Hi, next project: a ready-to-fly 2.5-inch FPV racing quadcopter for pilots on small outdoor tracks. They're tired of soldering kits together and then waiting a week for repairs. We'd sell it bare, without propeller guards. Plan on 20,000 a year. I want it built for about $60, leaving out the video unit and the battery.

It races in the 120 mm class, measured between diagonal motors. It must fit a case slot of 180 x 150 x 50 mm with the propellers in any position, and weigh under 180 g with its battery. In full-throttle bursts of a few seconds it should pull at least 3.5 times its own weight. Pilots already own three-cell 11.1 V packs, 21 x 14.5 x 63 mm, with XT30 plugs that can take 40 N to push home. Standard propellers must fit: 1.5 mm centre hole, two M2 screws 5 mm apart. The digital video unit is settled. Its camera is 20 mm wide with two M2 holes in each side. Its transmitter is 33.5 x 33.5 x 13 mm, gives off 8 W, has M2 threads on a 20 mm square and a USB-C socket in its right side.

Picture and control have to hold whichever way the craft is turned. The camera angle should be set by hand, over at least 15 to 30 degrees upward. It'll clip gates and land in grass all day, in summer air up to 45 °C. A propeller, a motor or the camera must be swappable at the track with hand tools and no soldering iron. Pilots also need to plug in a set-up lead, for the flight electronics and for the video unit, without taking the craft apart.

---

**What the brief loads onto the craft**

At the 180 g limit the craft weighs 1.77 N. Pulling 3.5 times that takes 6.2 N, or 1.55 N a rotor; I check the structure at 2 N. The other cases are the 40 N push on the battery plug, and knocks. For those I take 20 N upward under one motor, over ten times the craft's weight.

**Fitting a camera between four discs**

1. *A wide stance.* A square layout with a 120 mm diagonal has 84.9 mm sides, which leaves 21.4 mm between 63.5 mm discs. A 20 mm camera with a wall on each side needs about 26 mm. I set the motors on 96.6 x 71.2 mm instead. That leaves 33.1 mm between left and right discs and 7.7 mm between front and rear ones.

2. *A stack, not a row.* Camera, transmitter and pack in a row would be lower, but 118.5 mm long. That pushes the 33.5 mm transmitter out between the discs, where only 33.1 mm is free. So it goes in the middle, under the roof, with the control board below it and the pack in a tunnel at the bottom. Height is 41.2 mm over the roof screws. The pack with its guard (41.8 g, 13.9 mm aft) and the camera (16.4 g, about 37 mm forward) nearly cancel: 581 against 607 g mm.

**A frame that is also battery bay and cable duct**

3. *One moulding in PA6-GF30.* Carbon plate is stiffer for its mass, but needs cutting, standoffs, a separate battery bay and lead protection. At 20,000 a year and $60, one moulding does all of it. Each motor sits in a cup, reached by a diagonal arm and by a strut from nose or tail; side rails tie the arms.

4. *Arms as channels.* An arm is about 4.7 mm wide and 6.2 mm deep, hollowed from below for the motor's three leads. Its section modulus is about 19 mm³. With the arm alone carrying, 2 N x 32 mm / 19 mm³ is 3.4 MPa, and the 20 N knock gives 34 MPa. Corners raise that locally, so it needs drop tests.

**Thrust from a 12 mm stator**

5. *Direct drive.* I estimate 1.6 N a rotor at 36,000 rpm and 12 mN m, which is 45 W at the shaft. The ideal for this disc is 23 W, so half is lost, which is reasonable at this size. A winding of 7,000 rpm/V gives 60 / (2π x 7,000) = 1.36 mN m an ampere, so 9 A gives 12 mN m. It needs 36,000 / 7,000 + 9 x 0.13 = 6.3 V, well under a flat pack's 10.5 V.

6. *Our own motor.* A bought motor usually comes with bare leads to solder. Ours ends in a keyed plug. It has nine teeth, twelve magnets in a steel ring, an aluminium bell and two 682 ZZ bearings. A silicone O-ring over the upper bearing takes up end play and cushions crashes.

7. *Propellers in polycarbonate*, three blades, 1.9 inch pitch. The blades are 1 mm thick at their thinnest, the least our moulder fills reliably, which costs some mass.

**One board, turned cornerwise**

8. Separate flight and speed controllers would fit under 50 mm, but add a board and a harness. One board carries both and the receiver. Turned by 45 degrees, each of its sides faces one arm and takes that motor's plug. It sits on four silicone grommets; shoulder screws set their squeeze.

**A canopy that carries the video unit**

9. Transmitter, camera and video aerials all hang in a PC-ABS canopy, so one six-wire lead joins it to the frame. The transmitter's side edges stand in open windows for cooling. The model names a chrome paint, whose metal would screen the aerials, so a metal-free lacquer must be specified.

10. *Tilt by friction.* Clamp screws would need a tool for every change. Instead the camera turns on shoulder screws between two squeezed foam pads, and a curved slot limits it to 10 to 35 degrees.

11. *Two video aerials at right angles*, so that each covers the other's null. The receiver's aerial crosses under the camera, outside the canopy.

**Getting 37 A in through the tail**

12. Motors and transmitter draw at most 4 x 9 + 0.8 = 36.8 A; the XT30 carries 40 A for a minute. The plug is bonded into a moulded tail plate, screwed to two lugs on the frame and one boss in the canopy. Plugging in therefore doesn't load the board.

**Making**

- Frame, canopy, tail plate, pack guard, propellers: injection moulded, 0.6 to 1 degree of draft on most drawn walls, 3 degrees where frame or canopy mould halves shut on each other. The frame needs one slide, the canopy three.
- Motor base, bell, flux ring, shaft: turned; base and bell then milled and tapped, the shaft hardened and ground.
- Laminations: stamped in a progressive die from 0.35 mm strip with bonding varnish.
- Grommets: pressed in silicone. Camera, grip and crash pads: die-cut from self-adhesive sheet.
- Control board: etched and reflowed in panels.
- Bought: video unit, magnets, bearings, O-rings, shims, clips, wire, stator resin, aerials, connectors, capacitor, strap, pack, screws and inserts.

**Leads**

- Motor leads run under the arms, held by ribs, and rise through the strap slots to the board.
- The 18 AWG supply leads are soldered to the board's rear tab, beside the capacitor.
- An adapter lead, not in the model yet, is to come in the box. It runs from the board's four-pin set-up socket to a USB-C socket, so the video unit's set-up lead serves both.

**Assembly**

1. Melt the inserts into the frame, lower in the motors, screw them from below.
2. Fit receiver aerial and pads, and lay the strap open in its slots.
3. Screw down the board, plug in the motors, fit the tail plate.
4. Fit camera, transmitter and plugged video aerials into the canopy.
5. Plug in the six-wire lead and fix the canopy: three screws from below, one at the tail.
6. Check each motor's sense, then fit the propellers by hand of rotation, and last the pack and its guard. Close the strap round both.

For a motor or camera, the canopy comes off by its four screws.

**Check against the brief**

The model still lacks changes due before release, named below and in point 9. The greatest is better cooling of the motor bridges, by transistors of lower resistance and a heat spreader.

- 120 mm class: met.
- Case slot: met, 160 x 135 x 41.2 mm over the turning discs.
- Under 180 g: not shown yet. Adding up the pieces gives about 162 g, but the board's heat spreader, still to be sized, and the other changes must together stay within the 18 g left.
- 3.5 times its weight: to be tested. 4 x 1.6 / 1.59 gives 4.0, or 3.6 if the changes take it to 180 g, but after 5 s the controller falls back to 6 A, and to about 2.7 or 2.4.
- Packs: met; the bay is 22.4 mm wide. It is open below, a trade for mass and height, and a stone that pierces a cell can set it alight. So a guard of PA6-GF30, 22 x 63 x 1.5 mm and 2.8 g, covers the pack's underside. The strap holds it by two notches, and it comes off for the set-up lead. It adds no height, as the strap under it still clears the motor screws' level by 0.2 mm. At about 60 MPa in shear, a 3 mm point needs π x 3 x 1.5 x 60 = 850 N to punch through. Drops on stones must still prove it, also from the side, where the bay's walls leave the lower part of the pack open. If a stone gets in there, those walls must reach lower.
- 40 N on the plug: to be tested, since the bond alone holds it (0.23 MPa). If it gives, the plug needs a keeper behind it.
- Video unit and standard propellers: met for fit; the cooling of the transmitter's 8 W is to be tested.
- Camera angle: met, 10 to 35 degrees.
- Picture and control in any attitude: to be tested. The receiver's one aerial has nulls to left and right. The link's margin there must be worked out; if it's short, a second aerial has to go in at right angles.
- Track repairs: met for propeller, motor and camera. Aerials are glued and the battery plug's leads soldered, so those are bench jobs. Three of the canopy's screws cut their threads in its plastic, which wears with each repair, so they need inserts like the chin's.
- Set-up leads: met for the video unit, and for the board once the adapter lead is drawn. The video unit's goes in over a flat in the canopy's right sill. The board's goes through an 8 x 4.6 mm window in the battery bay's roof, with pack and guard out. A USB-C plug, 8.25 mm wide, doesn't pass there, so the board has a four-pin socket on its underside, 5.1 x 2.5 x 2.2 mm, for the adapter lead. The socket sits 0.5 mm off the window's middle, so that the lead's plug, which fills the window, goes in one way only.
- Gates and grass: to be tested. The motor sockets pass only 0.3 mm under the transmitter, so a hard hit may bring them together. The canopy must rise by more than the grommets give; the case slot leaves 8.8 mm. The pack's guard hangs on one strap near its front, so grass may pull at its rear end, which needs a catch on the frame.
- 45 °C: not met on paper. I estimate up to 164 °C on the board's chips at full load, against 125 °C. Measure it in the propellers' wash on the first sample. Before release the motor bridges need transistors of lower resistance and a heat spreader, sized to cut the 119 K rise to 70 K, which leaves 10 K in hand, at some cost in money and grams. Still to be worked out are each bridge's loss at 9 A, the resistance that its transistors may have when hot, and the spreader's area and its way to moving air. So is the motors' heat: at 9 A each winding loses 9² x 0.13 = 10.5 W, beside magnets good for about 120 °C.
- $60: not costed. Parts, tooling and labour must be priced before release, the motors and board first. The one-piece frame, the single board and the moulded propellers serve it.

design.py (build123d, millimetres) builds the pieces and their assembly, and ends with product, the parts list, where each made piece names the folder of its shop programs. Its other words: bodies: what moves as one, the first standing still; joins: how the copies of a body hold; joints: a tree, each at 0 in the pose drawn; holds_by: the pair that keeps a setting, or hand, or load; stops: copies that meet at the end of a range; cables: drawn only; order: each copy with the way it comes from, and how far; show: about six seconds of the product at work; in_place: wound, tied or threaded where it sits; yearly: how many are made in a year; spec: the ratings, loads, sizes and flows of such a product; drives: what moves each axis; balances: it walks, flies, swims or balances. Part 1 of 2:

FILE: design.py
"""2.5-inch FPV quadcopter, 120 mm between diagonal motors, flown without its optional propeller cages.

x to the craft's left, y aft, z up. Frame and canopy are drawn as their left half and mirrored.
"""
import functools
from math import atan, cos, degrees, pi, radians, sin, tan

from build123d import *


YEARLY = 20000
DRAFT = 1
SHUT_OFF = 3  # lean of the faces on which a mould's core and cavity meet
UP = (Align.CENTER, Align.CENTER, Align.MIN)
DOWN = (Align.CENTER, Align.CENTER, Align.MAX)

# ---- Rotor axes
DIAGONAL, DIAGONAL_ANGLE = 120, 36.4
MOTOR_X, MOTOR_Y = DIAGONAL / 2 * cos(radians(DIAGONAL_ANGLE)), DIAGONAL / 2 * sin(radians(DIAGONAL_ANGLE))
CORNERS = {"front left": (1, -1), "front right": (-1, -1), "rear right": (-1, 1), "rear left": (1, 1)}
BLADE_ANGLE = 46  # of the blade that points outward, from the x axis
PROP_SCREW_ANGLE = 81  # of the line through the two propeller screws

# ---- Screws
M2, M2_PITCH, M2_CLEAR = 2, 0.4, 2.2
TAPPING_D, TAPPING_PILOT, TAPPING_CLEAR = 2.2, 1.75, 2.4
INSERT_D, INSERT_L, CHIN_INSERT_L = 3, 2, 2.5

# ---- Motor 1203, 7000 rpm/V; heights from its mounting face
MOTOR_PCD = 9  # four M2, the standard small-motor pattern
BASE_D, BASE_T, BASE_ARM, BASE_R = 12.8, 2, 3.8, 1.25
SHOULDER_D, STATOR_Z, TUBE_TOP, TUBE_BORE = 7, 3.4, 6.7, 4.2
BEARING_BORE, BEARING_D, BEARING_W, BEARING_FIT = 2, 5, 2.3, 0.01  # shielded ball bearing 682 ZZ in an N7 seat
STATOR_D, STATOR_BORE, STATOR_FLAT, YOKE_D, SHOE_D = 12, 6.4, 2.9, 7.7, 11  # the flat in the bore lines up the sheets and clocks the stack
GLUE_GAP = 0.02  # a side
TUBE_D, TUBE_FLAT = STATOR_BORE - 2 * GLUE_GAP, STATOR_FLAT - GLUE_GAP
TEETH, TOOTH_W, SLOT_MOUTH = 9, 1.2, 0.9
LAMINATIONS, LAMINATION_T = 9, 0.35
COAT_T, COIL_T, COIL_L = 0.1, 0.7, 1.1
STACK = LAMINATIONS * LAMINATION_T
BELL_D, BELL_SKIRT_Z, BELL_WEB_Z, BELL_RIM_Z, BELL_BEVEL = 16, 3, 8.1, 9.3, 0.5  # the web clears the coils even with the O-ring crushed flat
BELL_BORE, BELL_LEDGE_D, BELL_LEDGE_Z = 15.2, 12.6, 6.4
POCKET_DEPTH, POCKET_R = 0.4, 0.5  # the comb in the ledge, which spaces the magnets
SEAT_D, SEAT_Z, PROP_PCD = 8, 10.5, 5  # M2 on 5 mm and a 1.5 shaft: the standard T mount
PROP_HOLES = 4  # the screws take either pair, and the stub of the propeller's gate stands in a spare one
SPOKES, SPOKE_W, VENT_IN, VENT_OUT, VENT_R = 6, 1, 4.3, 6.5, 0.8
VENT_FLOOR = BELL_WEB_Z - 0.15  # the vents run out in the ledge
RING_D, RING_BORE = BELL_BORE - 2 * GLUE_GAP, 13.5  # its wall carries the magnets' flux below the steel's knee
MAGNETS, MAGNET_ARC, MAGNET_L, AIR_GAP = 12, 25, 3.6, 0.2
MAGNET_OUT = RING_BORE / 2 - GLUE_GAP
SHAFT_D, SHAFT_FIT, SHAFT_END = 2, 0.02, -1.3  # its seat in the bell is ground to s6
COLLAR_D, COLLAR_T, STUD_D, STUD_L = 3, 0.8, 1.48, 4  # the shaft is pressed home against its collar
COLLAR_Z = BELL_WEB_Z - COLLAR_T
SHIM_D, SHIM_T, CLIP_D, CLIP_T, GROOVE_D, GROOVE_W = 3.2, 0.2, 4, 0.4, 1.5, 0.45  # DIN 6799 1.5
ORING_CORD = 0.8  # squeezed to 0.6 between collar and bearing, which a shim of 0.1, 0.2 or 0.3 is picked to give
EDGE, LEAD_IN = 0.15, 0.3  # broken edges; a lead-in is LEAD_IN long and EDGE deep

# ---- Propeller 2.5 x 1.9 x 3; heights from the hub's underside
PROP_D, PROP_PITCH, BLADES = 63.5, 1.9 * IN, 3
HUB_D, HUB_H, HUB_BORE = 9.5, 4.6, 1.5
HUB_HOLE = M2_CLEAR  # nominally 2; ISO 273 fine, so that an M2 passes at a moulding's tolerance
BLADE_STEEPEST, BLADE_CAMBER = 30, 0.05  # toward the hub the blade is flatter than its pitch
BLADE_TIP = [(27, -2.5), (PROP_D / 2 + 0.2, 0.2, 1.2), (30, 5.7, 3), (20, 9.2)]  # in plan, rounded more toward the leading edge
BLADE_T = 1
AEROFOIL = [(0, 0), (0.3, 0.65), (0.65, 1), (1, 0.3)]  # share of the chord from the trailing edge, share of the swell
ROOT_R = 0.8
# distance out, leading edge, trailing edge, height of mid chord, swell over BLADE_T
BLADE = [(2.5, 2.8, -2.3, 2.1, 1.8), (6.8, 5.3, -3.6, 3, 1), (11.1, 6.9, -4.2, 3.6, 0.45), (15.4, 7.3, -3.7, 3.5, 0.2),
         (19.7, 7.2, -2.5, 2.9, 0.05), (24, 6.8, -1.3, 2.3, 0), (28.3, 6.2, -0.4, 1.8, 0), (32.6, 5.2, 0.3, 1.6, 0)]

# ---- Frame
POD_D, POD_BORE, POD_TOP, POD_FOOT_D, POD_BOTTOM, POD_FLOOR = 19.8, 17.2, 11.8, 13.6, 1.6, 3.6  # the motor screws end flush with the base, clear of the winding
POD_FLOOR_D, POD_HOLE, POD_BEVEL = BASE_D + 0.6, 4.6, 0.4
POD_VENT_D, POD_VENT_OUT, POD_SLOT = 2.7, 5, 8.2  # three vents under the winding, and a slot that passes the motor's plug
ARM_BOTTOM, ARM_TOP, FRONT_ARM_TOP, NOSE_BOTTOM = 3.8, 10, 8, 0.6
ARM_OFFSET, ARM_W = 13.8, 4.9  # the diagonal arms run at 45 degrees, along x - |y| = ARM_OFFSET
ARM_IN, ARM_OUT = (ARM_OFFSET + side * ARM_W * cos(pi / 4) for side in (-1, 1))
RAIL_IN, RAIL_OUT, RAIL_BOTTOM, WEB_HALF, WEB_TOP = 31.4, 34.8, 6.2, 4, 9
NOSE_WALL_IN, NOSE_WALL_OUT, NOSE_FRONT, NOSE_CHAMFER, NOSE_FLOOR_END, REAR_END = 11.1, 13.3, -55.3, 3.8, -35, 46.2
WING_TOP, WING_EDGE, WING_OUT, FRAME_WALL, WING_WALL = 14, 28.4, 22.5, 1.4, 2.2  # the wings carry the arms' roots
COVE_R, WING_ROOT_R, ARM_ROOT_R = FRAME_WALL / 2, 0.5, 1.5  # inside corners: in the pockets, where a wing meets the bay, and where an arm climbs to it
STRUT_BEVEL = [(14, 43, 1.3), (24, 41.7, 1.3), (34, 38.7, 0.1)]  # along the rear strut's inner edge: x, y and width
STRUT_TOP = 12.4
TUNNEL_HALF, TUNNEL_FRONT, TUNNEL_TOP, TUNNEL_OUT = 11.2, -19.6, 17.5, 12.9  # battery bay for packs to 22 x 14.5, with the guard under them
DECK_FRONT, BULKHEAD_BOTTOM = -21.8, 2.5  # the bay's front wall stops the pack over its whole end
MOUTH_HALF, MOUTH_L = 12.3, 4  # the bay flares at its open end, most at the floor
DECK_TOP, DECK_DRAFT = TUNNEL_TOP + FRAME_WALL, 2
BED_BOTTOM, BED_TOP, BED_HALF = 17.1, 18.3, 5.8  # the strap crosses the deck in a sunk bed
STRAP_SLOT, STRAP_SLOT_HALF, STRAP_SLOT_R = (9.4, 15.4), 6.9, 1.8  # at the floor, before the draft; the motor leads share these slots
USB_Y, USB_W, USB_L = 24.4, 8, 4.6  # window through which the board's set-up socket is plugged from the battery bay
CHANNEL_W, CHANNEL_TOP, CHANNEL_ENDS = 2.7, 8.6, (15.5, 52.6)  # for the motor leads: its width at the floor, and its ends along the arm
NIPS, NIP_GAP, NIP_W = (33, 46), 1.7, 1.2  # ribs in the channel that grip the lower two leads
POST_D, POST_TOP, INSERT_HOLE_L = 6, 20.4, 2.2
LUG_X, LUG_W, LUG_L, LUG_Z = 5.5, 4.4, 6, 21.2  # lugs for the tail plate
TIE_T, TIE_H = 1.6, 1.2  # rib across the deck, which ties the two rear struts
ARCH = [(-34.5, NOSE_BOTTOM), (-27.8, 2), (-26.6, 9.5), (-24, 11.6), (-21, WING_TOP - WING_WALL), (37, WING_TOP - WING_WALL), (42, 8.2)]  # y, z under the side walls

# ---- Canopy: facets are (a point on it, heading of its normal from +x, lean of its normal above level)
WALL = 1.2
ROOF_Z, RIDGE_HALF, SHELF_Z, SHELF_HALF = 40.8, 3.3, 39.2, 12.3
CHEEK_X = 12
ROOF = [((0, 0, ROOF_Z), 0, 90), ((RIDGE_HALF, 0, ROOF_Z), 0, 64), ((0, -13.5, ROOF_Z), -90, 75)]
BROW = [((10, -28, 36.9), -22, 47), ((12.7, -31, 32.8), -8, 25)]
SNOUT = [((0, -55, 7), -90, 21), ((0, -55.1, 7), -90, DRAFT), ((11.2, -50, 20), -43, 16), ((5.2, -55, 7.2), -78, 3), ((0, -12, 0), 90, DRAFT)]
CHEEK, RIM = ((CHEEK_X, 0, 10), 0, 0.6), ((13.2, 0, 6), 0, DRAFT)
LEG = [((22, 0, 31.7), 0, 24), ((30.5, 0, 12.5), 0, DRAFT)]
ARCH_WALL = [((16.7, -16.7, 30), -45, DRAFT), ((21.2, -11.4, 30), -34, DRAFT)]
ARCH_RIM = [((17.8, -17.8, 33), -45, DRAFT), ((22, -11.9, 31.7), -34, DRAFT)]
LEG_BACK, SHOULDER_BACK, LEG_BEVEL = ((22.3, 8.5, 31), 61, DRAFT), ((22.3, 8.5, 31), 32.5, DRAFT), ((22.1, 8.4, 30.9), 32, 14.4)
SHELF_TOP, SHELF_FRONT, SHELF_BACK = ((0, 0, SHELF_Z), 0, 90), ((0, -13.5, SHELF_Z), -90, 72), ((0, 16, SHELF_Z), 90, 40)
TAIL = [((14.6, 19.5, 34.9), 7, 32.5), ((0, 10, 0), -90, -DRAFT)]
HULL = {  # hollow
    "nose": ROOF + BROW + SNOUT + [CHEEK],
    "shoulder": ROOF + LEG + ARCH_WALL + [SHOULDER_BACK],
    "leg": ROOF + LEG + ARCH_WALL + [LEG_BACK, LEG_BEVEL],
    "tail": ROOF + TAIL + [((14.3, 19.5, 30), 10, DRAFT)],
    "skirt": [((14.3, 0, 10), 0, DRAFT), ((14.1, 0, 19), 0, 50), ((0, 0, 24), 0, 90), ((0, 17, 0), -90, DRAFT)],
}
TRIM = {  # raised rims and shelves on the hull
    "nose rim": ROOF + BROW + SNOUT + [RIM, ((13.1, -51, 8), 51, -16.5)],
    "hood rim": ROOF + BROW + SNOUT + [RIM, ((12.8, -43, 28.4), 5, -17)],
    "eave": ROOF + LEG + ARCH_RIM + [((12.8, -22.8, 34.6), -63, -41), ((0, -8, 0), 90, 0)],
    "leg rim": ROOF + LEG + ARCH_RIM + [LEG_BACK, LEG_BEVEL, ((19, -16.4, 31), -54, -15)],
    "tail rim": ROOF + TAIL + [((15, 19.5, 34.3), 10, -4)],
    "shelf": BROW + [SHELF_TOP, ((SHELF_HALF, 0, SHELF_Z), 0, 5), SHELF_FRONT, SHELF_BACK, ((0, 0, 35.5), 0, -90)],
}
BLENDS = {  # the creases that are rounded in each group of the skin: two facets and a radius
    ("nose", "nose rim", "hood rim"): [(ROOF[2], BROW[0], 3), (BROW[0], BROW[1], 3), (SNOUT[0], SNOUT[2], 1.5), (SNOUT[2], RIM, 1.5), (BROW[1], SNOUT[2], 2.5),
                                       (BROW[0], SNOUT[2], 2.5)],
    ("shoulder", "leg", "eave", "leg rim"): [(ROOF[1], LEG[0], 1.5), (LEG[0], LEG[1], 2)],
    ("tail", "tail rim"): [(ROOF[1], TAIL[0], 2)],
}
SHELF_BLENDS = [(SHELF_TOP, SHELF_FRONT, 6), (SHELF_TOP, SHELF_BACK, 2)]
RIDGE_R, BEVEL = 3, 0.3  # round the lens opening and the cheek's window
SEAM = [(-58, 5), (-54.2, 5), (-52, 6), (-35, 7), (-33, 9), (-31.5, 14.3), (-28, 15.2), (-22, WING_TOP + 0.2), (-20.7, WING_TOP + 0.2)]  # y, z: canopy on frame
HEM = SEAM + [(-20.4, 31.6, 2), (-15.4, 30.4, 2), (-12.4, 24.6), (-11.6, 20.5), (-8.5, 15), (-5, 13.2), (-2, WEB_TOP), (3.6, WEB_TOP), (6.5, 15), (24, 15), (29, 11), (38, 10), (41, 17),
              (44.5, 23.3), (52.5, 37.8), (55.5, 43.8)]  # the canopy's lower and rear edge
LENS_HALF, LENS_SILL, LENS_BROW, LENS_R = 9.8, 9.2, -40.3, 7.5
CHEEK_WINDOW, CHEEK_NOTCH = [(-44.2, 12.3), (-37, 12.3), (-34.2, 20.3), (-37.4, 24.6), (-39.6, 23.4)], (-43.8, 14.2)
NOSE_BOSS_Y, NOSE_BOSS_Z, NOSE_BOSS_TOP, NOSE_SEAT, BOSS_D = -48, 2.8, 7.2, 1.7, 4.6
CHIN_RIB, CHIN_BACK, LEG_BOSS = 5.6, -52.7, (26.6, 0.9)
PINHOLE, PINHOLE_W, PINHOLE_L = (21.5, 4.3), 1.4, 2.6  # in the left shoulder only
BUTTON_NOTCH, BUTTON_SILL = (1.7, 4.8), 33.7  # in the sill of the left window
CHEEK_LEAD_IN, CHEEK_LEAD_L = 0.3, 1.2  # inside the hem, for the camera's pads
TAIL_SCREW_Z = 36.9

# ---- Video unit
VTX_W, VTX_H, VTX_R, VTX_SCREWS, VTX_HOLES = 33.5, 13, 5, 20, 25.5  # the standard 20 and 25.5 mm squares
VTX_TOP = SHELF_Z - WALL
VTX_FINS, VTX_FIN_PITCH, VTX_FLAT, VTX_GAP = 8, 2.3, 13, 0.4
PORT_Y, PORT_Z = -1.5, VTX_TOP - 1.8  # USB Type-C receptacle in the right face, which stands out of the canopy's window
PORT_ROOM_W, PORT_ROOM_H = 13, 6.8  # a flat in the sill clears the largest Type-C plug, 12.35 x 6.5
UFL_X, UFL_Z, HARNESS_X, HARNESS_Z, BUNDLE_X, BUNDLE_Z = 5.2, 32.8, -7, 28.6, -4, 32  # sockets of the aerials, the six-wire lead and the camera's bundle
CAMERA_W, CAMERA_L, BEZEL_D, BEZEL_W, BEZEL_L, GLASS_D = 20, 22, 21.8, 19.4, 6, 14
CAMERA_TILT, TILT_LEAST, TILT_MOST = 20, 10, 35
LENS_AT = (0, -47.5, 21.1)
CAMERA_HOLES = [(13, -7.3), (15, 7.3)]  # behind and above the lens: the pivot, then the screw in the slot
PIN_D, PIN_L, PIN_THREAD, PIN_CLEAR = 2.5, CHEEK_X - CAMERA_W / 2, 3, 2.7  # the screws' shoulders seat on the camera, so that they can't draw the cheeks in
# self-adhesive foam, squeezed to about 0.7: 15 N a pad, and 13 N on the bezel to tilt the camera
PAD_T, PAD_CORNERS = 1, [(BEZEL_L, -10, 2), (18, -10, 2), (18, 10, 2), (BEZEL_L, 10, 2)]
PAD_HOLES = [*((PIN_CLEAR, at) for at in CAMERA_HOLES), (M2_CLEAR, (8.7, 0))]  # the third lies open in the cheek's window
CAMERA = Pos(LENS_AT) * Rot(-CAMERA_TILT, 0, 0)
PIVOT, CLAMP = ((CAMERA * Pos(0, y, z)).position for y, z in CAMERA_HOLES)

# ---- Tail plate, aerials and supply
PLATE_Y, PLATE_T, SOCKET_L, SOCKET_PLAY = 44.5, 1.2, 6, 0.09
AERIAL_D, AERIAL_L, AERIAL_FEED, FORK_OUT = 3.4, 22, 3, 7.5
AERIALS = [Pos(0, 27, 33.6), Pos(4.3, 32.7, 37) * Rot(0, 0, -90)]  # under the roof, crosswise and lengthwise: each covers the other's null
DIPOLE_Y, DIPOLE_Z, DIPOLE_HALF, DIPOLE_D, SLEEVE_D, SLEEVE_L = -30.5, 2.8, 27.8, 1.3, 2.3, 10
XT30_W, XT30_H, XT30_L, XT30_PITCH, XT30_Z = 10.2, 5.2, 9.5, 5, 27.4  # XT30
BATTERY_W, BATTERY_L, BATTERY_H = 21, 63, 14.5  # three cells 452060 with their tabs and sleeve
BALANCE_W, BALANCE_T, BALANCE_H = 12.3, 4.1, 7.5  # JST XH, four ways
GRIP_W, GRIP_L, GRIP_T, GRIP_R, GRIP_Y = 16, 7, 0.5, 2, (-11.2, 34)  # before and behind the strap
CRASH_W, CRASH_H, CRASH_T, CRASH_R, CRASH_Z = 18, 13, 2, 1.5, 9.8  # foam between the pack and the bay's front wall
BATTERY_Y, BATTERY_Z = TUNNEL_FRONT + CRASH_T + BATTERY_L / 2, TUNNEL_TOP - GRIP_T - BATTERY_H
STRAP_W, STRAP_T = 10, 0.8
GUARD_W, GUARD_WAIST, GUARD_T, GUARD_R = 22, 18.4, 1.5, 1.5  # under the pack; the strap rises in the notches at its waist
GUARD_Z = BATTERY_Z - GUARD_T
CAPACITOR_D, CAPACITOR_L, CAPACITOR_Y = 6.3, 11, 33.2
CAPACITOR_Z = DECK_TOP + 0.3 + CAPACITOR_D / 2

# ---- Control board, laid cornerwise
BOARD_SIDE, BOARD_TIP, BOARD_T, BOARD_Z = 37.5, 21.4, 1.6, 21.1
BOARD_TOP = BOARD_Z + BOARD_T
TAB_HALF, TAB_END = 8.8, 29  # its rear corner is drawn out for the supply and the sockets
BOARD_HOLES, BOARD_HOLE_D = 25.5, 4  # the standard 25.5 mm square
BOARD_REACH = BOARD_HOLES * cos(pi / 4)
GROMMET_D, GROMMET_FLANGE = 5.4, 0.9  # free; each flange is squeezed to 0.7
STEP_D, STEP_L, STEP_THREAD, STEP_HEAD_D = 3, 3, 2, 5  # the board's shoulder screws
MOUNTS = [(BOARD_REACH, 0), (0, BOARD_REACH), (-BOARD_REACH, 0), (0, -BOARD_REACH)]
SUPPLY_PAD, SUPPLY_HOLE, CAPACITOR_PAD, CAPACITOR_HOLE = (6.7, 26.8), 2.2, (1.75, 27.7), 0.8
VIDEO_SOCKET, RECEIVER_SOCKET = (0, 23.7), (-5.4, -17.3)
SETUP_PITCH, SETUP_W, SETUP_H, SETUP_Y = 1.27, 2.5, 2.2, USB_Y - 0.5  # off the window's middle, so that a plug that fills the window goes in one way only
HEADER_W, HEADER_L, HEADER_H, HEADER_PITCH, HEADER_OUT = 10, 7.6, 2, 2, 18.3  # Pico-Lock 2.0 for a motor, in the middle of each side; to its mouth
PLUG_W, PLUG_L, PLUG_H, PLUG_PROUD = 8, 6.4, 1.7, 0.4
PHASES = (-HEADER_PITCH, 0, HEADER_PITCH)


# ================================================================ Shared shapes
def facet(at, heading, lean):
    heading, lean = radians(heading), radians(lean)
    return Plane(at, z_dir=(cos(heading) * cos(lean), sin(heading) * cos(lean), sin(lean)))


def faceted(facets, inset=0):
    """The left half of the body that lies behind all the facets."""
    with BuildPart() as block:
        with Locations((0, 0, -2)):
            Box(62, 120, 50, align=(Align.MIN, Align.CENTER, Align.MIN))
        for each in facets:
            split(bisect_by=facet(*each).offset(-inset), keep=Keep.BOTTOM)
    return block.part


def rounded_crease(first, second, radius):
    """All that lies behind two facets, with the crease between them rounded."""
    with BuildPart() as wedge:
        Box(200, 200, 200)
        for each in (first, second):
            split(bisect_by=facet(*each), keep=Keep.BOTTOM)
        fillet(wedge.edges().sort_by(lambda edge: sum(abs(facet(*each).to_local_coords(edge.center()).Z) for each in (first, second)))[0], radius)
    return wedge.part


def outline(corners):
    """A polygon; a third number rounds that corner."""
    points = [c[:2] for c in corners]
    area = sum(a[0] * b[1] - b[0] * a[1] for a, b in zip(points, points[1:] + points[:1]))
    with BuildSketch() as shape:
        Polygon(*(points if area > 0 else points[::-1]), align=None)
        for x, y, radius in (c for c in corners if len(c) == 3):
            fillet(shape.vertices().sort_by_distance((x, y, 0))[0], radius)
    return shape.sketch


def oblong(x0, x1, y0, y1, *radius):
    return outline([(x, y, *radius) for x, y in ((x0, y0), (x1, y0), (x1, y1), (x0, y1))])


def across(side_view, x0, x1):
    """An outline in y and z, drawn out along x."""
    with BuildPart() as prism:
        with BuildSketch(Plane.YZ.offset(x0)):
            add(outline(side_view))
        extrude(amount=x1 - x0)
    return prism.part


def along(front_view, y0, y1):
    """An outline in x and z, drawn out along y."""
    with BuildPart() as prism:
        with BuildSketch(Plane.XZ.offset(-y1)):
            add(outline(front_view))
        extrude(amount=y1 - y0)
    return prism.part


def drafted(plan, z0, z1, draft=DRAFT):
    """A plan at z0, drawn up or down to z1 and narrowing on its way."""
    with BuildPart() as prism:
        with BuildSketch(Plane.XY.offset(z0)):
            add(plan)
        extrude(amount=z1 - z0, taper=draft)
    return prism.part


def coved(plan, z0, z1, draft=DRAFT):
    """A drafted pocket, open at z0 and rounded all round its bottom at z1."""
    with BuildPart() as pocket:
        add(drafted(plan, z0, z1, draft))
        fillet(pocket.edges().group_by(Axis.Z)[-1 if z1 > z0 else 0], COVE_R)
    return pocket.part


def turned(profile):
    """An outline in radius and z, revolved."""
    with BuildPart() as body:
        with BuildSketch(Plane.XZ):
            add(outline(profile))
        revolve(axis=Axis.Z)
    return body.part


def peg(d, z0, z1, draft=DRAFT):
    """A boss or core pin, d across at z0, narrowing toward z1."""
    return turned([(0, z0), (d / 2, z0), (d / 2 - abs(z1 - z0) * tan(radians(draft)), z1), (0, z1)])


def both_sides(half):
    with BuildPart() as whole:
        add(half)
        mirror(about=Plane.YZ)
    return whole.part


def on_arm(out, aside=0, sx=1, sy=1):
    """x, y of a point of a diagonal arm: out along it from the craft's middle, and aside from its centre line."""
    shift = ARM_OFFSET / 2 + aside * cos(pi / 4)
    return sx * (out * cos(pi / 4) + shift), sy * (out * cos(pi / 4) - shift)


def arm_strip(out0, out1, width, sy):
    return outline([on_arm(out, side * width / 2, 1, sy) for out, side in ((out0, -1), (out1, -1), (out1, 1), (out0, 1))])


# ================================================================ Frame
def frame_plan():
    """The truss from above: each pod is reached by a diagonal arm and by a strut from the nose or the tail."""
    fork, root = RAIL_OUT - ARM_OUT, (WING_EDGE + ARM_IN) / 2
    with BuildSketch() as plan:
        add(outline([(-3, NOSE_FRONT), (6, NOSE_FRONT), (13.5, -53.4), (16.5, -49.4, 4), (44, -40.8), (50, ARM_OUT - 50), (RAIL_OUT, -fork, 7),
                     (RAIL_OUT, fork, 5), (50, 50 - ARM_OUT), (46, 38.6), (24, 45.2, 40), (14, REAR_END), (-3, REAR_END)]))
        with Locations((MOTOR_X, -MOTOR_Y), (MOTOR_X, MOTOR_Y)):
            Circle(POD_D / 2)
        for x, y, radius in ((41, -42, 6), (44, -27, 5), (44, 27, 5), (40, 40, 7)):  # the arms flow into the pods
            fillet(plan.vertices().sort_by_distance((x, y, 0))[0], radius)
        add(outline([(NOSE_WALL_OUT, -47.1, 0.8), (36.9, -39.7, 4.5), (38.4, ARM_IN - 38.4, 6), (root, ARM_IN - root, 0.6),
                     (NOSE_WALL_OUT, NOSE_WALL_OUT - WING_EDGE, 2)]), mode=Mode.SUBTRACT)
        add(outline([(root, root - ARM_IN, 0.6), (38.4, 38.4 - ARM_IN, 5), (36.9, 37.8, 4), (24, 41.8, 30), (TUNNEL_OUT, 43, 0.8),
                     (TUNNEL_OUT, WING_EDGE - TUNNEL_OUT, 2)]), mode=Mode.SUBTRACT)
        for sy in (-1, 1):  # between arm and side rail
            add(outline([(RAIL_IN, sy * (RAIL_IN - ARM_OUT), 0.6), (RAIL_IN, sy * WEB_HALF, 0.8), (ARM_OUT + WEB_HALF, sy * WEB_HALF, 0.6)]), mode=Mode.SUBTRACT)
        add(outline([(-1.5, NOSE_FLOOR_END), (NOSE_WALL_IN, NOSE_FLOOR_END, 1.5), (NOSE_WALL_IN, DECK_FRONT, 1), (-1.5, DECK_FRONT)]), mode=Mode.SUBTRACT)  # under the camera
    return plan.sketch


def lead_channel(sy):
    """The way of the motor leads under an arm, narrowed by two pairs of ribs."""
    gap = NIP_GAP - 2 * (CHANNEL_TOP - ARM_BOTTOM) * tan(radians(DRAFT))  # at the ribs' upper end
    with BuildPart() as channel:
        add(coved(arm_strip(*CHANNEL_ENDS, CHANNEL_W, sy), 0, CHANNEL_TOP, SHUT_OFF))
        for out in NIPS:
            for side in (-1, 1):
                rib = outline([on_arm(out + way * length / 2, side * width / 2, 1, sy) for way, length, width in
                               ((-1, NIP_W, gap), (1, NIP_W, gap), (1, 2.5 * NIP_W, CHANNEL_W + 0.6), (-1, 2.5 * NIP_W, CHANNEL_W + 0.6))])
                add(drafted(rib, CHANNEL_TOP + 1, 0), mode=Mode.SUBTRACT)
    return channel.part


def dipole_notch():
    """The seat of the receiver's aerial in the nose's side wall; it widens downward."""
    seat = DIPOLE_D / 2 + GLUE_GAP
    mouth = seat + DIPOLE_Z * tan(radians(SHUT_OFF))
    with BuildPart() as notch:
        with BuildSketch(Plane.YZ.offset(NOSE_WALL_IN - 1)):
            with Locations((DIPOLE_Y, DIPOLE_Z)):
                Circle(seat)
                add(outline([(-mouth, -DIPOLE_Z), (mouth, -DIPOLE_Z), (seat, 0), (-seat, 0)]))
        extrude(amount=4)
        add(faceted([((NOSE_WALL_IN - 0.8, 0, 0), 180, SHUT_OFF), ((NOSE_WALL_OUT + 0.7, 0, 0), 0, SHUT_OFF)]), mode=Mode.INTERSECT)
    return notch.part


def frame_crown():
    """All that lies under the frame's upper faces."""
    with BuildPart() as crown:
        add(across([(-58, -1), (-58, 3.8), (-49.3, FRONT_ARM_TOP), (-39, FRONT_ARM_TOP), (-30, ARM_TOP), (50, ARM_TOP), (50, -1)], NOSE_WALL_OUT + 0.1, 62))
        add(across([(-58, -1), *SEAM[:-1], (-21, WING_TOP), (50, WING_TOP), (50, -1)], 0, NOSE_WALL_OUT + 0.1))
        add(along([(34, ARM_TOP - 1), (34, ARM_TOP), (14, STRUT_TOP), (NOSE_WALL_OUT, STRUT_TOP), (NOSE_WALL_OUT, ARM_TOP - 1)], 37, 50))  # the rear strut climbs to the tail
        add(faceted([((0, 0, WING_TOP), 0, 90), ((WING_OUT, 0, WING_TOP), 0, 15), *(((WING_EDGE + 1, 0, WING_TOP), sy * 45, 0) for sy in (-1, 1))]))
        for sy in (-1, 1):
            add(along([(36, FRONT_ARM_TOP - 0.1), (40.5, 9.7, 8), (44.5, 9.8), (48.5, POD_TOP), (62, POD_TOP), (62, 5), (36, 5)], sy * MOTOR_Y - 13, sy * MOTOR_Y + 13))  # the pod's outer wall guards the bell
            with BuildSketch(Plane((*on_arm(0, 0, 1, sy), 0), x_dir=(1, sy, 0), z_dir=(sy, -1, 0))):  # the arm climbs to the wing
                add(outline([(18, ARM_TOP - 1), (27.5, ARM_TOP - 1), (27.5, ARM_TOP), (26.5, ARM_TOP, ARM_ROOT_R), (24.5, 12.4, 4), (21.5, WING_TOP), (18, WING_TOP)]))
            extrude(amount=ARM_W / 2 + 0.4, both=True)
        add(drafted(outline([(-1, -23), (7.8, -23), (TUNNEL_OUT + 0.2, -18.3), (TUNNEL_OUT + 0.2, 50), (-1, 50)]), WING_TOP - 1, DECK_TOP, DECK_DRAFT) & faceted([((TUNNEL_OUT - 1.1, 0, DECK_TOP), 0, 45)]))
        foot, lean = TUNNEL_OUT + 0.2, tan(radians(DECK_DRAFT))  # the bay's wall is rounded into the wing
        add(along([(TUNNEL_HALF, WING_TOP - 1), (foot + 1, WING_TOP - 1), (foot + 1, WING_TOP), (foot - lean, WING_TOP, WING_ROOT_R), (foot - 2 * lean, WING_TOP + 1), (TUNNEL_HALF, WING_TOP + 1)],
                  TUNNEL_HALF - WING_EDGE, WING_EDGE - TUNNEL_HALF))
        add(drafted(oblong(-2, TUNNEL_OUT + 2, -BED_HALF, BED_HALF), DECK_TOP + 1, BED_TOP), mode=Mode.SUBTRACT)
        for x, y, width in STRUT_BEVEL:
            top = STRUT_TOP + (ARM_TOP - STRUT_TOP) * (x - STRUT_BEVEL[0][0]) / (STRUT_BEVEL[-1][0] - STRUT_BEVEL[0][0])
            with BuildSketch(Plane.YZ.offset(x)):
                add(outline([(y - 1, top - width - 1), (y + width + 1, top + 1), (y - 1, top + 1)]))
        loft(ruled=True, mode=Mode.SUBTRACT)
        with Locations((MOTOR_X, -MOTOR_Y), (MOTOR_X, MOTOR_Y)):
            add(turned([(POD_BORE / 2 + 0.1, POD_TOP + 2 * POD_BEVEL - 0.2), (POD_D / 2, POD_TOP - POD_BEVEL - 0.2), (POD_D / 2, POD_TOP + 1)]), mode=Mode.SUBTRACT)
        add(drafted(outline([(WING_OUT + 1.6, -WEB_HALF - 1), (RAIL_IN + 0.2, -WEB_HALF - 1), (RAIL_IN + 0.2, WEB_HALF + 1), (WING_OUT + 1.6, WEB_HALF + 1)]), ARM_TOP + 2, WEB_TOP, 2), mode=Mode.SUBTRACT)  # seat of the canopy's leg
    return crown.part


@functools.cache
def frame_body():
    """The left half, still solid down to the floor."""
    with BuildPart() as body:
        add(drafted(frame_plan(), 0, DECK_TOP + 0.2))
        add(frame_crown(), mode=Mode.INTERSECT)
        add(coved(outline([(-2, -52.4), (7, -52.4, 2), (NOSE_WALL_IN + 0.3, -51, 1.2), (NOSE_WALL_IN + 0.3, NOSE_FLOOR_END + 3), (-2, NOSE_FLOOR_END + 3)]), DECK_TOP, NOSE_BOSS_Z), mode=Mode.SUBTRACT)  # tray under the camera
        with Locations((BOARD_REACH, 0)):  # board posts
            add(peg(POST_D, WING_TOP - 1, POST_TOP))
        with Locations((0, BOARD_REACH), (0, -BOARD_REACH)):
            add(peg(POST_D, DECK_TOP - 1, POST_TOP))
        with Locations((LUG_X, PLATE_Y - LUG_L / 2)):
            add(drafted(outline([(-LUG_W / 2, -LUG_L / 2), (LUG_W / 2, -LUG_L / 2), (LUG_W / 2, LUG_L / 2), (-LUG_W / 2, LUG_L / 2)]), DECK_TOP - 0.2, LUG_Z + LUG_W / 2, 0.6))
        add(drafted(outline([(-1, PLATE_Y - TIE_T), (TUNNEL_OUT - 0.6, PLATE_Y - TIE_T), (TUNNEL_OUT - 0.6, PLATE_Y), (-1, PLATE_Y)]), DECK_TOP - 0.2, DECK_TOP + TIE_H, 0.6))
        with Locations((3, CAPACITOR_Y, DECK_TOP)):  # saddle for the capacitor
            Box(1.2, 6, 1.4, align=UP)
        with BuildSketch(Plane.YZ):
            with Locations((CAPACITOR_Y, CAPACITOR_Z)):
                Circle(CAPACITOR_D / 2 + 0.02)
        extrude(amount=5, mode=Mode.SUBTRACT)
        with BuildSketch(Plane.XZ.offset(-PLATE_Y - 0.5)):
            with Locations((LUG_X, LUG_Z)):
                Circle(TAPPING_PILOT / 2)
        extrude(amount=LUG_L + 1, mode=Mode.SUBTRACT)
        with Locations((MOTOR_X, -MOTOR_Y), (MOTOR_X, MOTOR_Y)):  # motor pockets
            add(turned([(0, POD_FLOOR), (POD_FLOOR_D / 2, POD_FLOOR, COVE_R), (POD_BORE / 2 - 0.1, POD_FLOOR + 1.8, 2 * COVE_R), (POD_BORE / 2 + 0.05, POD_TOP + 1), (0, POD_TOP + 1)]), mode=Mode.SUBTRACT)
            Cylinder(POD_HOLE / 2, 2 * POD_TOP, mode=Mode.SUBTRACT)
            with PolarLocations(MOTOR_PCD / 2, 4):
                Cylinder(M2_CLEAR / 2, 2 * POD_TOP, mode=Mode.SUBTRACT)
        with Locations(*((x, y, POST_TOP) for x, y in MOUNTS if x >= 0)):
            Cylinder(INSERT_D / 2, INSERT_HOLE_L, align=DOWN, mode=Mode.SUBTRACT)
        add(drafted(oblong(-USB_W / 2, USB_W / 2, USB_Y - USB_L / 2, USB_Y + USB_L / 2, 1), DECK_TOP + 1, TUNNEL_TOP - 1), mode=Mode.SUBTRACT)
        with Locations((0, NOSE_BOSS_Y), LEG_BOSS):
            Cylinder(TAPPING_CLEAR / 2, 2 * ARM_TOP, mode=Mode.SUBTRACT)
        split(bisect_by=Plane.YZ)
    return body.part


@functools.cache
def frame_underside():
    """All that lies under the left half: its lower faces, battery tunnel, lead channels and strap slot."""
    with BuildPart() as under:
        add(along([(0, -12), (0, NOSE_BOTTOM), (14, NOSE_BOTTOM), (19, ARM_BOTTOM), (72, ARM_BOTTOM), (72, -12)], -68, 60))
        add(across([(NOSE_FRONT - 1, -1), (NOSE_FRONT - 1, NOSE_BOTTOM + NOSE_CHAMFER), (NOSE_FRONT, NOSE_BOTTOM + NOSE_CHAMFER), (NOSE_FRONT + NOSE_CHAMFER + 1, NOSE_BOTTOM - 0.4), (NOSE_FRONT + NOSE_CHAMFER + 1, -1)], 0, 24)
            & faceted([((0, NOSE_FRONT - 0.7, NOSE_BOTTOM + NOSE_CHAMFER), -90, SHUT_OFF), ((23, 0, 0), 0, SHUT_OFF)]))
        with Locations((MOTOR_X, -MOTOR_Y), (MOTOR_X, MOTOR_Y)):  # the pods hang lower, chamfered
            add(turned([(0, POD_BOTTOM), (POD_FOOT_D / 2, POD_BOTTOM), (POD_D / 2 + 1.2, ARM_BOTTOM + 0.6), (0, ARM_BOTTOM + 0.6)]), mode=Mode.SUBTRACT)
        add(faceted([((0, 0, RAIL_BOTTOM), 0, 90), ((38, 0, RAIL_BOTTOM), 0, 30), ((24.2, 0, RAIL_BOTTOM), 180, 15),  # the wing's outer wall stays as deep as the arms that it ties
                     *(((ARM_OUT + 0.4, 0, ARM_BOTTOM), sy * 135, 20) for sy in (-1, 1))]))
        with BuildPart(mode=Mode.PRIVATE) as arch:  # open sides
            add(across([(-34.5, 0), *ARCH, (60, ARCH[-1][1]), (60, 0)], 0, 24))
            add(along([(0, -1), (0, 13), (13.6, 13), (16, 11), (19, 8), (21.6, ARM_BOTTOM - 0.2), (22, -1)], -40, 60), mode=Mode.INTERSECT)
            add(drafted(outline([(-2, DECK_FRONT + 0.25), (9.6, DECK_FRONT + 0.25), (TUNNEL_OUT, -18.6), (TUNNEL_OUT, -16.5), (-2, -16.5)]), 13, BULKHEAD_BOTTOM, 0.6), mode=Mode.SUBTRACT)
        add(arch.part)
        add(along([(13, 0), (13, ARCH[-1][1]), (27, 6.3), (37, ARM_BOTTOM), (37, 0)], 35, 60) & faceted([((0, 36, ARM_BOTTOM), -90, SHUT_OFF)]))  # under the rear strut
        side, front = TUNNEL_HALF + 0.3, TUNNEL_FRONT - 0.3  # at the floor, before the draft
        add(coved(outline([(-2, front), (side - 1.6, front, 2 * COVE_R), (side, front + 1.4, 2 * COVE_R), (side, REAR_END + 2), (-2, REAR_END + 2)]), 0, TUNNEL_TOP))
        add(coved(outline([(-2, REAR_END - MOUTH_L), (TUNNEL_HALF, REAR_END - MOUTH_L), (MOUTH_HALF, REAR_END - 1), (MOUTH_HALF, REAR_END + 2 * MOUTH_L), (-2, REAR_END + 2 * MOUTH_L)]),
                  0, TUNNEL_TOP, SHUT_OFF))
        add(across([(-BED_HALF - 1.2, BED_BOTTOM), (BED_HALF + 1.2, BED_BOTTOM), (BED_HALF + 2.4, DECK_TOP), (-BED_HALF - 2.4, DECK_TOP)], -2, side), mode=Mode.SUBTRACT)
        with Locations((0, BOARD_REACH), (0, -BOARD_REACH)):  # a floor under these two inserts keeps their metal from the pack
            add(peg(POST_D, TUNNEL_TOP + 0.1, BED_BOTTOM, 45), mode=Mode.SUBTRACT)
        hollow, wall = WING_EDGE - WING_WALL / cos(pi / 4), WING_OUT - 1.2
        add(coved(outline([(TUNNEL_HALF, TUNNEL_HALF - hollow), (wall, wall - hollow, 2 * COVE_R), (wall, hollow - wall, 2 * COVE_R), (TUNNEL_HALF, hollow - TUNNEL_HALF)]), 0, WING_TOP - WING_WALL))
        for sy in (-1, 1):
            add(lead_channel(sy))
            with Locations(Pos(MOTOR_X, sy * MOTOR_Y) * Rot(0, 0, -sy * 135)):
                add(drafted(oblong(0, POD_SLOT, -CHANNEL_W / 2, CHANNEL_W / 2), 0, POD_FLOOR + 1.7, SHUT_OFF))
                with PolarLocations(POD_VENT_OUT, 3, 90, 270):
                    Cylinder(POD_VENT_D / 2, POD_FLOOR, align=UP)
        add(drafted(oblong(*STRAP_SLOT, -STRAP_SLOT_HALF, STRAP_SLOT_HALF, STRAP_SLOT_R), 0, DECK_TOP + 0.5, SHUT_OFF))
        add(dipole_notch())
        with Locations((0, NOSE_BOSS_Y)):
            add(peg(BOSS_D, 0, NOSE_SEAT))
        with Locations((BOARD_REACH, 0)):  # cores out the post
            add(peg(INSERT_D + 0.5, 0, POST_TOP - INSERT_HOLE_L - FRAME_WALL))
        split(bisect_by=Plane.YZ)
    return under.part


@functools.cache
def make_frame():
    with BuildPart() as frame:
        add(frame_body())
        add(frame_underside(), mode=Mode.SUBTRACT)
        mirror(about=Plane.YZ)
    return frame.part


# ================================================================ Canopy
@functools.cache
def lens_opening():
    with BuildPart() as cut:
        add(along([(-1, LENS_SILL), (LENS_HALF, LENS_SILL, LENS_R), (LENS_HALF + 0.5, 46), (-1, 46)], -60, -36))
        add(drafted(outline([(-3, -62), (LENS_HALF + 0.4, -62), (LENS_HALF + 0.4, LENS_BROW + 0.2, LENS_R + 0.4), (-3, LENS_BROW + 0.2)]), 45, 5, 0.6), mode=Mode.INTERSECT)
    return cut.part


@functools.cache
def canopy_skin():
    """The left half, solid but for the lens opening."""
    with BuildPart() as skin:
        for names, creases in BLENDS.items():
            with BuildPart(mode=Mode.PRIVATE) as group:
                for name in names:
                    add(faceted((HULL | TRIM)[name]))
                for crease in creases:
                    add(rounded_crease(*crease), mode=Mode.INTERSECT)
            add(group.part)
        for facets in ROOF[1:]:
            add(rounded_crease(ROOF[0], facets, RIDGE_R), mode=Mode.INTERSECT)
        add(faceted(HULL["skirt"]))
        with BuildPart(mode=Mode.PRIVATE) as shelf:
            add(faceted(TRIM["shelf"]))
            for crease in SHELF_BLENDS:
                add(rounded_crease(*crease), mode=Mode.INTERSECT)
        add(shelf.part)
        add(lens_opening(), mode=Mode.SUBTRACT)
        chamfer(skin.edges(Select.NEW).filter_by(lambda edge: edge.center().X > 0.1), BEVEL)
    return skin.part


@functools.cache
def canopy_room():
    """The room inside the left half, with the bay of the transmitter."""
    with BuildPart() as room:
        for facets in HULL.values():
            add(faceted(facets, WALL))
        add(faceted([((0, 0, VTX_TOP), 0, 90), ((SHELF_HALF + 0.6, 0, VTX_TOP), 0, SHUT_OFF), ((0, 0, 30), 0, -90),
                     *(((0, sy * VTX_FLAT, VTX_TOP), sy * 90, 65) for sy in (-1, 1)), *(((0, sy * (VTX_W / 2 + 0.1), VTX_TOP), sy * 90, SHUT_OFF) for sy in (-1, 1))]))
    return room.part


def canopy_below():
    """All that lies under and behind the hem, with the lead-in of the cheek."""
    with BuildPart() as below:
        add(across([(-70, -10), (-70, HEM[0][1]), *HEM[1:], (70, HEM[-1][1]), (70, -10)], 0, 45))
        for side in (-1, 1):
            with BuildSketch(Plane.YZ.offset(CHEEK_X - WALL + side * CHEEK_LEAD_IN)):
                add(outline([(SEAM[3][0] - 5, 0), *((y, z - 0.1 + (1 - side) * CHEEK_LEAD_L) for y, z in [(SEAM[3][0] - 5, SEAM[3][1] - 0.3), *SEAM[3:]]), (SEAM[-1][0], 0)]))
        loft(ruled=True)
    return below.part


@functools.cache
def canopy_skylights():
    """The transmitter's window and its screw holes."""
    edge, ear, notch = VTX_W / 2 + VTX_GAP, VTX_SCREWS / 2 + 2, 8.5
    with BuildPart() as cut:
        add(drafted(outline([(ear, -edge), (edge + 0.1, -edge, VTX_R), (edge + 0.1, edge, VTX_R), (ear, edge), (ear, 8, 1.5), (notch, 5.5, 1), (notch, -5.5, 1), (ear, -8, 1.5)]), ROOF_Z, 31))
        with Locations(*((VTX_SCREWS / 2, sy * VTX_SCREWS / 2, VTX_TOP - 0.5) for sy in (-1, 1))):
            Cylinder(M2_CLEAR / 2, 3, align=UP)
    return cut.part


def canopy_side_holes():
    """The cheek's window, the camera's pivot hole and the slot for its tilt."""
    reach = CLAMP - PIVOT
    angle = degrees(atan(reach.Z / reach.Y))
    with BuildPart() as cut:
        with BuildSketch(Plane.YZ.offset(CHEEK_X - WALL - 0.5)):
            add(outline([(*corner, 1.2) for corner in CHEEK_WINDOW]))
            with Locations(CHEEK_NOTCH):
                Circle(M2_CLEAR / 2)
            with Locations((PIVOT.Y, PIVOT.Z)):
                Circle(PIN_CLEAR / 2)
            with BuildLine(mode=Mode.PRIVATE) as travel:
                CenterArc((PIVOT.Y, PIVOT.Z), reach.length, angle + CAMERA_TILT - TILT_MOST, TILT_MOST - TILT_LEAST)
            SlotArc(travel.edge(), PIN_CLEAR)
        extrude(amount=WALL + 0.9)
        with BuildSketch(Plane.YZ.offset(CHEEK_X - 0.1 - BEVEL)):
            add(outline([(*corner, 1.2) for corner in CHEEK_WINDOW]))
        extrude(amount=2 * BEVEL, taper=-45)
    return cut.part


@functools.cache
def canopy_bosses():
    """Screw bosses in the leg and under the tail."""
    with BuildPart() as bosses:
        with Locations(LEG_BOSS):
            add(peg(BOSS_D, WEB_TOP, 27, -DRAFT / 2))
            add(drafted(outline([(0, -WALL / 2), (BOSS_D, -WALL / 2), (BOSS_D, WALL / 2), (0, WALL / 2)]), WEB_TOP, 20, -DRAFT / 2))  # web to the leg's wall
        add(drafted(outline([(-1, PLATE_Y - LUG_L), (LUG_W / 2, PLATE_Y - LUG_L), (LUG_W / 2, PLATE_Y), (-1, PLATE_Y)]), ROOF_Z - WALL / 2, TAIL_SCREW_Z - LUG_W / 2, 0.6))
        add(faceted(HULL["leg"] + [((WING_OUT, 0, 0), 180, 0)], WALL / 2) + faceted(HULL["tail"], WALL / 2), mode=Mode.INTERSECT)
    return bosses.part


def chin_boss():
    """The boss that takes a nose-first crash, tied into the chin by a rib."""
    with BuildPart() as boss:
        with Locations((0, NOSE_BOSS_Y)):
            add(peg(POST_D, NOSE_BOSS_TOP, NOSE_BOSS_Z))
        add(across([(-54.4, NOSE_BOSS_TOP - WALL), (-53.4, LENS_SILL), (CHIN_BACK, LENS_SILL), (CHIN_BACK + 0.1, NOSE_BOSS_TOP + 0.7), (NOSE_BOSS_Y - 1.5, NOSE_BOSS_TOP),
                    (NOSE_BOSS_Y, NOSE_BOSS_TOP), (NOSE_BOSS_Y, NOSE_BOSS_TOP - 2 * WALL), (NOSE_BOSS_Y - 2.2, NOSE_BOSS_TOP - 2 * WALL), (NOSE_BOSS_Y - 3.8, NOSE_BOSS_TOP - WALL)],
                   -CHIN_RIB / 2, CHIN_RIB / 2))
    return boss.part


def canopy_pilots():
    """Pilot holes from below."""
    with BuildPart() as pilots:
        with Locations((0, NOSE_BOSS_Y)):
            Cylinder(INSERT_D / 2, NOSE_BOSS_TOP - 1, align=UP)
        with Locations((*LEG_BOSS, WEB_TOP - 1)):
            Cylinder(TAPPING_PILOT / 2, 8.5, align=UP)
    return pilots.part


def tail_pilot():
    with BuildPart() as pilot:
        with BuildSketch(Plane.XZ.offset(-PLATE_Y - 0.5)):
            with Locations((0, TAIL_SCREW_Z)):
                Circle(TAPPING_PILOT / 2)
        extrude(amount=LUG_L + 1)
    return pilot.part


def aerial_fork():
    """A rib from the roof, notched from below; the aerial lies along x."""
    half, seat, tip = AERIAL_D / 2 + WALL + 0.1, AERIAL_D / 2 + GLUE_GAP, -1.3
    with BuildPart() as fork:
        add(drafted(oblong(-WALL / 2 - 0.05, WALL / 2 + 0.05, -half, half), 6, tip, 0.6))
        with BuildSketch(Plane.YZ):
            Circle(seat)
            add(outline([(-seat - LEAD_IN, tip), (seat + LEAD_IN, tip), (seat, tip / 2), (seat, 0), (-seat, 0), (-seat, tip / 2)]))
        extrude(amount=WALL, both=True, mode=Mode.SUBTRACT)
    return fork.part


@functools.cache
def canopy_fittings():
    """What is on one side only, inside: the forks of the aerials, and the wall under the flat for the USB plug."""
    with BuildPart() as fittings:
        with Locations(*(aerial * Pos(side * FORK_OUT, 0) for aerial in AERIALS for side in (-1, 1))):
            add(aerial_fork())
        add(drafted(oblong(-WING_OUT, -VTX_W / 2 - VTX_GAP - 0.05, PORT_Y - PORT_ROOM_W / 2 - WALL, PORT_Y + PORT_ROOM_W / 2 + WALL), PORT_Z, PORT_Z - PORT_ROOM_H / 2 - WALL))
        add(both_sides(faceted(HULL["tail"], WALL / 2) + faceted(HULL["shoulder"], WALL / 2)), mode=Mode.INTERSECT)
    return fittings.part


def canopy_reliefs():
    """What is on one side only, outside: the pinhole, the notch in the left sill and the flat in the right one."""
    x, y = PINHOLE
    with BuildPart() as reliefs:
        add(drafted(oblong(x - PINHOLE_L / 2, x + PINHOLE_L / 2, y - PINHOLE_W / 2, y + PINHOLE_W / 2, PINHOLE_W / 2 - 0.05), ROOF_Z - 7, ROOF_Z - 14))
        add(drafted(oblong(VTX_W / 2, WING_OUT - 3, *BUTTON_NOTCH), BUTTON_SILL + 1, BUTTON_SILL))
        add(drafted(oblong(-WING_OUT, -VTX_W / 2, PORT_Y - PORT_ROOM_W / 2, PORT_Y + PORT_ROOM_W / 2), PORT_Z, PORT_Z - PORT_ROOM_H / 2))
    return reliefs.part

@functools.cache
def canopy_half():
    with BuildPart() as half:
        add(canopy_skin())
        add(canopy_room(), mode=Mode.SUBTRACT)
        add(canopy_bosses())
        add(canopy_below(), mode=Mode.SUBTRACT)
        add(canopy_skylights(), mode=Mode.SUBTRACT)
        add(canopy_side_holes(), mode=Mode.SUBTRACT)
        add(chin_boss())
        add(canopy_pilots(), mode=Mode.SUBTRACT)
        add(tail_pilot(), mode=Mode.SUBTRACT)
        split(bisect_by=Plane.YZ)
    return half.part


@functools.cache
def make_canopy():
    with BuildPart() as canopy:
        add(canopy_half().mirror(Plane.YZ))
        add(canopy_half())
        add(canopy_fittings())
        add(canopy_reliefs(), mode=Mode.SUBTRACT)
    return canopy.part


# ================================================================ Propeller
def edge_radii(row):
    """Of a blade section's trailing and leading edge."""
    return BLADE_T / 2, (BLADE_T + AEROFOIL[-1][1] * row[-1]) / 2


def camber_line(row):
    """A blade section's mean line in y and z, from the middle of its round trailing edge to that of its leading edge."""
    (out, lead, trail, height, _), (tail, nose) = row, edge_radii(row)
    slope, chord = min(PROP_PITCH / (2 * pi * out), tan(radians(BLADE_STEEPEST))), lead - trail - tail - nose
    return Edge.make_three_point_arc(*((trail + tail + s * chord, height + chord * ((s - 0.5) * slope + 4 * BLADE_CAMBER * s * (1 - s))) for s in (0, 0.5, 1)))


def blade():
    with BuildPart() as wing:
        for row in BLADE:
            line, (tail, nose) = camber_line(row), edge_radii(row)
            upper, lower = ([line @ s + (line % s).rotate(Axis.Z, side * 90) * (BLADE_T + share * row[-1]) / 2 for s, share in AEROFOIL] for side in (1, -1))
            with BuildSketch(Plane.YZ.offset(row[0])):
                with BuildLine():
                    Spline(*upper, tangents=(line % 0, line % 1))
                    ThreePointArc(upper[-1], line @ 1 + (line % 1) * nose, lower[-1])
                    Spline(*lower, tangents=(line % 0, line % 1))
                    ThreePointArc(lower[0], line @ 0 - (line % 0) * tail, upper[0])
                make_face()
        loft()
        with BuildSketch(Plane.XY.offset(-1)):
            add(outline([(0, -9), (24, -9), *BLADE_TIP, (0, 12)]))
        extrude(amount=10, mode=Mode.INTERSECT)
    return wing.part


PROP_HOLE_TURN = PROP_SCREW_ANGLE + BLADE_ANGLE  # from the first blade to the screws


@functools.cache
def make_propeller_ccw():
    with BuildPart() as propeller:
        add(peg(HUB_D + 0.04, -2, 2 * HUB_H, 0.6), rotation=(0, 0, 180 / BLADES - PROP_HOLE_TURN))
        with PolarLocations(0, BLADES, -PROP_HOLE_TURN):
            add(blade())
        fillet([edge for edge in propeller.faces().filter_by(GeomType.CONE)[0].edges() if edge.geom_type == GeomType.BSPLINE], ROOT_R)
        split(bisect_by=Plane.XY)
        add(turned([(0, HUB_H), (HUB_D / 2 + 0.7, HUB_H, 4), (HUB_D, HUB_H + 2.4), (HUB_D, 3 * HUB_H), (0, 3 * HUB_H)]), mode=Mode.SUBTRACT)  # the seat of the screw heads flows into the blades
        Cylinder(HUB_BORE / 2, 3 * HUB_H, mode=Mode.SUBTRACT)
        with PolarLocations(PROP_PCD / 2, 2):
            Cylinder(HUB_HOLE / 2, 3 * HUB_H, mode=Mode.SUBTRACT)
    return propeller.part


def make_propeller_cw():
    with BuildPart() as propeller:
        add(make_propeller_ccw())
        mirror(about=Plane.XZ, mode=Mode.REPLACE)
    return propeller.part


# ================================================================ Motor
def base_cross():
    with BuildSketch() as cross:
        Rectangle(2 * BASE_D, BASE_ARM)
        Rectangle(BASE_ARM, 2 * BASE_D)
        Circle(SHOULDER_D / 2 + 0.3)
        fillet([v for v in cross.vertices() if Vector(v).length < BASE_D / 2], BASE_R + 0.05)
    return cross.sketch


def make_motor_base():
    seat, bore, tube = (BEARING_D - BEARING_FIT) / 2, TUBE_BORE / 2, TUBE_D / 2
    with BuildPart() as base:
        add(turned([(seat + EDGE, 0), (BASE_D / 2, 0), (BASE_D / 2, BASE_T), (SHOULDER_D / 2, BASE_T), (SHOULDER_D / 2, STATOR_Z), (tube, STATOR_Z),
                    (tube, TUBE_TOP - LEAD_IN), (tube - EDGE, TUBE_TOP), (seat + EDGE, TUBE_TOP), (seat, TUBE_TOP - LEAD_IN), (seat, TUBE_TOP - BEARING_W),
                    (bore, TUBE_TOP - BEARING_W), (bore, BEARING_W), (seat, BEARING_W), (seat, LEAD_IN)]))
        extrude(base_cross(), amount=TUBE_TOP, mode=Mode.INTERSECT)
        with Locations((TUBE_FLAT, 0, STATOR_Z)):
            Box(tube, TUBE_D, TUBE_TOP, align=(Align.MIN, Align.CENTER, Align.MIN), mode=Mode.SUBTRACT)
        with PolarLocations(MOTOR_PCD / 2, 4):
            Cylinder(M2 / 2, BASE_T, align=UP, mode=Mode.SUBTRACT)
    return base.part


def stator_bore():
    with BuildSketch() as bore:
        Circle(STATOR_BORE / 2)
        split(bisect_by=Plane.YZ.offset(STATOR_FLAT), keep=Keep.BOTTOM)
    return bore.sketch


def stator_slot():
    """The room between two teeth, about the x axis."""
    with BuildSketch() as slot:
        Circle(SHOE_D / 2)
        Circle(YOKE_D / 2, mode=Mode.SUBTRACT)
        with PolarLocations(STATOR_D / 2, TEETH, 180 / TEETH):
            Rectangle(STATOR_D, TOOTH_W, mode=Mode.SUBTRACT)
        add(slot.faces().sort_by(Axis.X)[-1], mode=Mode.REPLACE)
        fillet(slot.vertices(), 0.2)
        with Locations((STATOR_D / 2, 0)):
            Rectangle(2, SLOT_MOUTH)
    return slot.sketch


def make_lamination():
    with BuildPart() as lamination:
        with BuildSketch():
            Circle(STATOR_D / 2)
            add(stator_bore(), mode=Mode.SUBTRACT)
            with PolarLocations(0, TEETH):
                add(stator_slot(), mode=Mode.SUBTRACT)
        extrude(amount=LAMINATION_T)
    return lamination.part


def make_stator_coat():
    """Epoxy in the slots and on both ends of the stack; bore, seat and pole faces stay bare."""
    with BuildSketch() as lining:
        add(stator_slot())
        offset(amount=-COAT_T)
    with BuildPart() as coat:
        with BuildSketch(Plane.XY.offset(-COAT_T)):
            Circle(STATOR_D / 2 - COAT_T)
            Circle(SHOULDER_D / 2 + COAT_T, mode=Mode.SUBTRACT)
            with PolarLocations(0, TEETH):
                add(lining.sketch, mode=Mode.SUBTRACT)
        extrude(amount=STACK + 2 * COAT_T)
        extrude(make_lamination().faces().sort_by(Axis.Z)[0], amount=-STACK, mode=Mode.SUBTRACT)
    return coat.part


def make_winding():
    """Nine coils over the coat, and the ring of wire that links them under the stack."""
    start, width, height = YOKE_D / 2 + 2 * COAT_T, TOOTH_W + 2 * COAT_T, STACK + 2 * COAT_T
    with BuildPart() as coil:
        with BuildSketch(Plane.YZ.offset(start)):
            with Locations((0, STACK / 2)):
                RectangleRounded(width + 2 * COIL_T, height + 2 * COIL_T, COIL_T + COAT_T)
                Rectangle(width, height, mode=Mode.SUBTRACT)
        extrude(amount=COIL_L)
    with BuildPart() as winding:
        with PolarLocations(0, TEETH, 180 / TEETH):
            add(coil.part)
        add(turned([(start - 0.3, -0.6), (start + 0.3, -0.6), (start + 0.3, -0.2), (start - 0.3, -0.2)]))
    return winding.part


def bell_vent():
    """One opening between two spokes, about the x axis."""
    with BuildSketch() as vent:
        Circle(VENT_OUT)
        Circle(VENT_IN, mode=Mode.SUBTRACT)
        with PolarLocations(BELL_D / 2, SPOKES, 180 / SPOKES):
            Rectangle(BELL_D, SPOKE_W, mode=Mode.SUBTRACT)
        add(vent.faces().sort_by(Axis.X)[-1], mode=Mode.REPLACE)
        fillet(vent.vertices(), VENT_R)
    return vent.sketch


def magnet_pocket():
    """The room for the end of one magnet, about the x axis; open toward the middle of the bell."""
    with BuildSketch() as pocket:
        Circle(MAGNET_OUT + POCKET_R)
        Circle(BELL_LEDGE_D / 2 - 2 * POCKET_R - 0.2, mode=Mode.SUBTRACT)
        for side in (-1, 1):
            split(bisect_by=facet((0, 0, 0), side * (90 + MAGNET_ARC / 2), 0).offset(GLUE_GAP), keep=Keep.BOTTOM)
        fillet(pocket.vertices().sort_by(Axis.X)[-2:], POCKET_R)
    return pocket.sketch
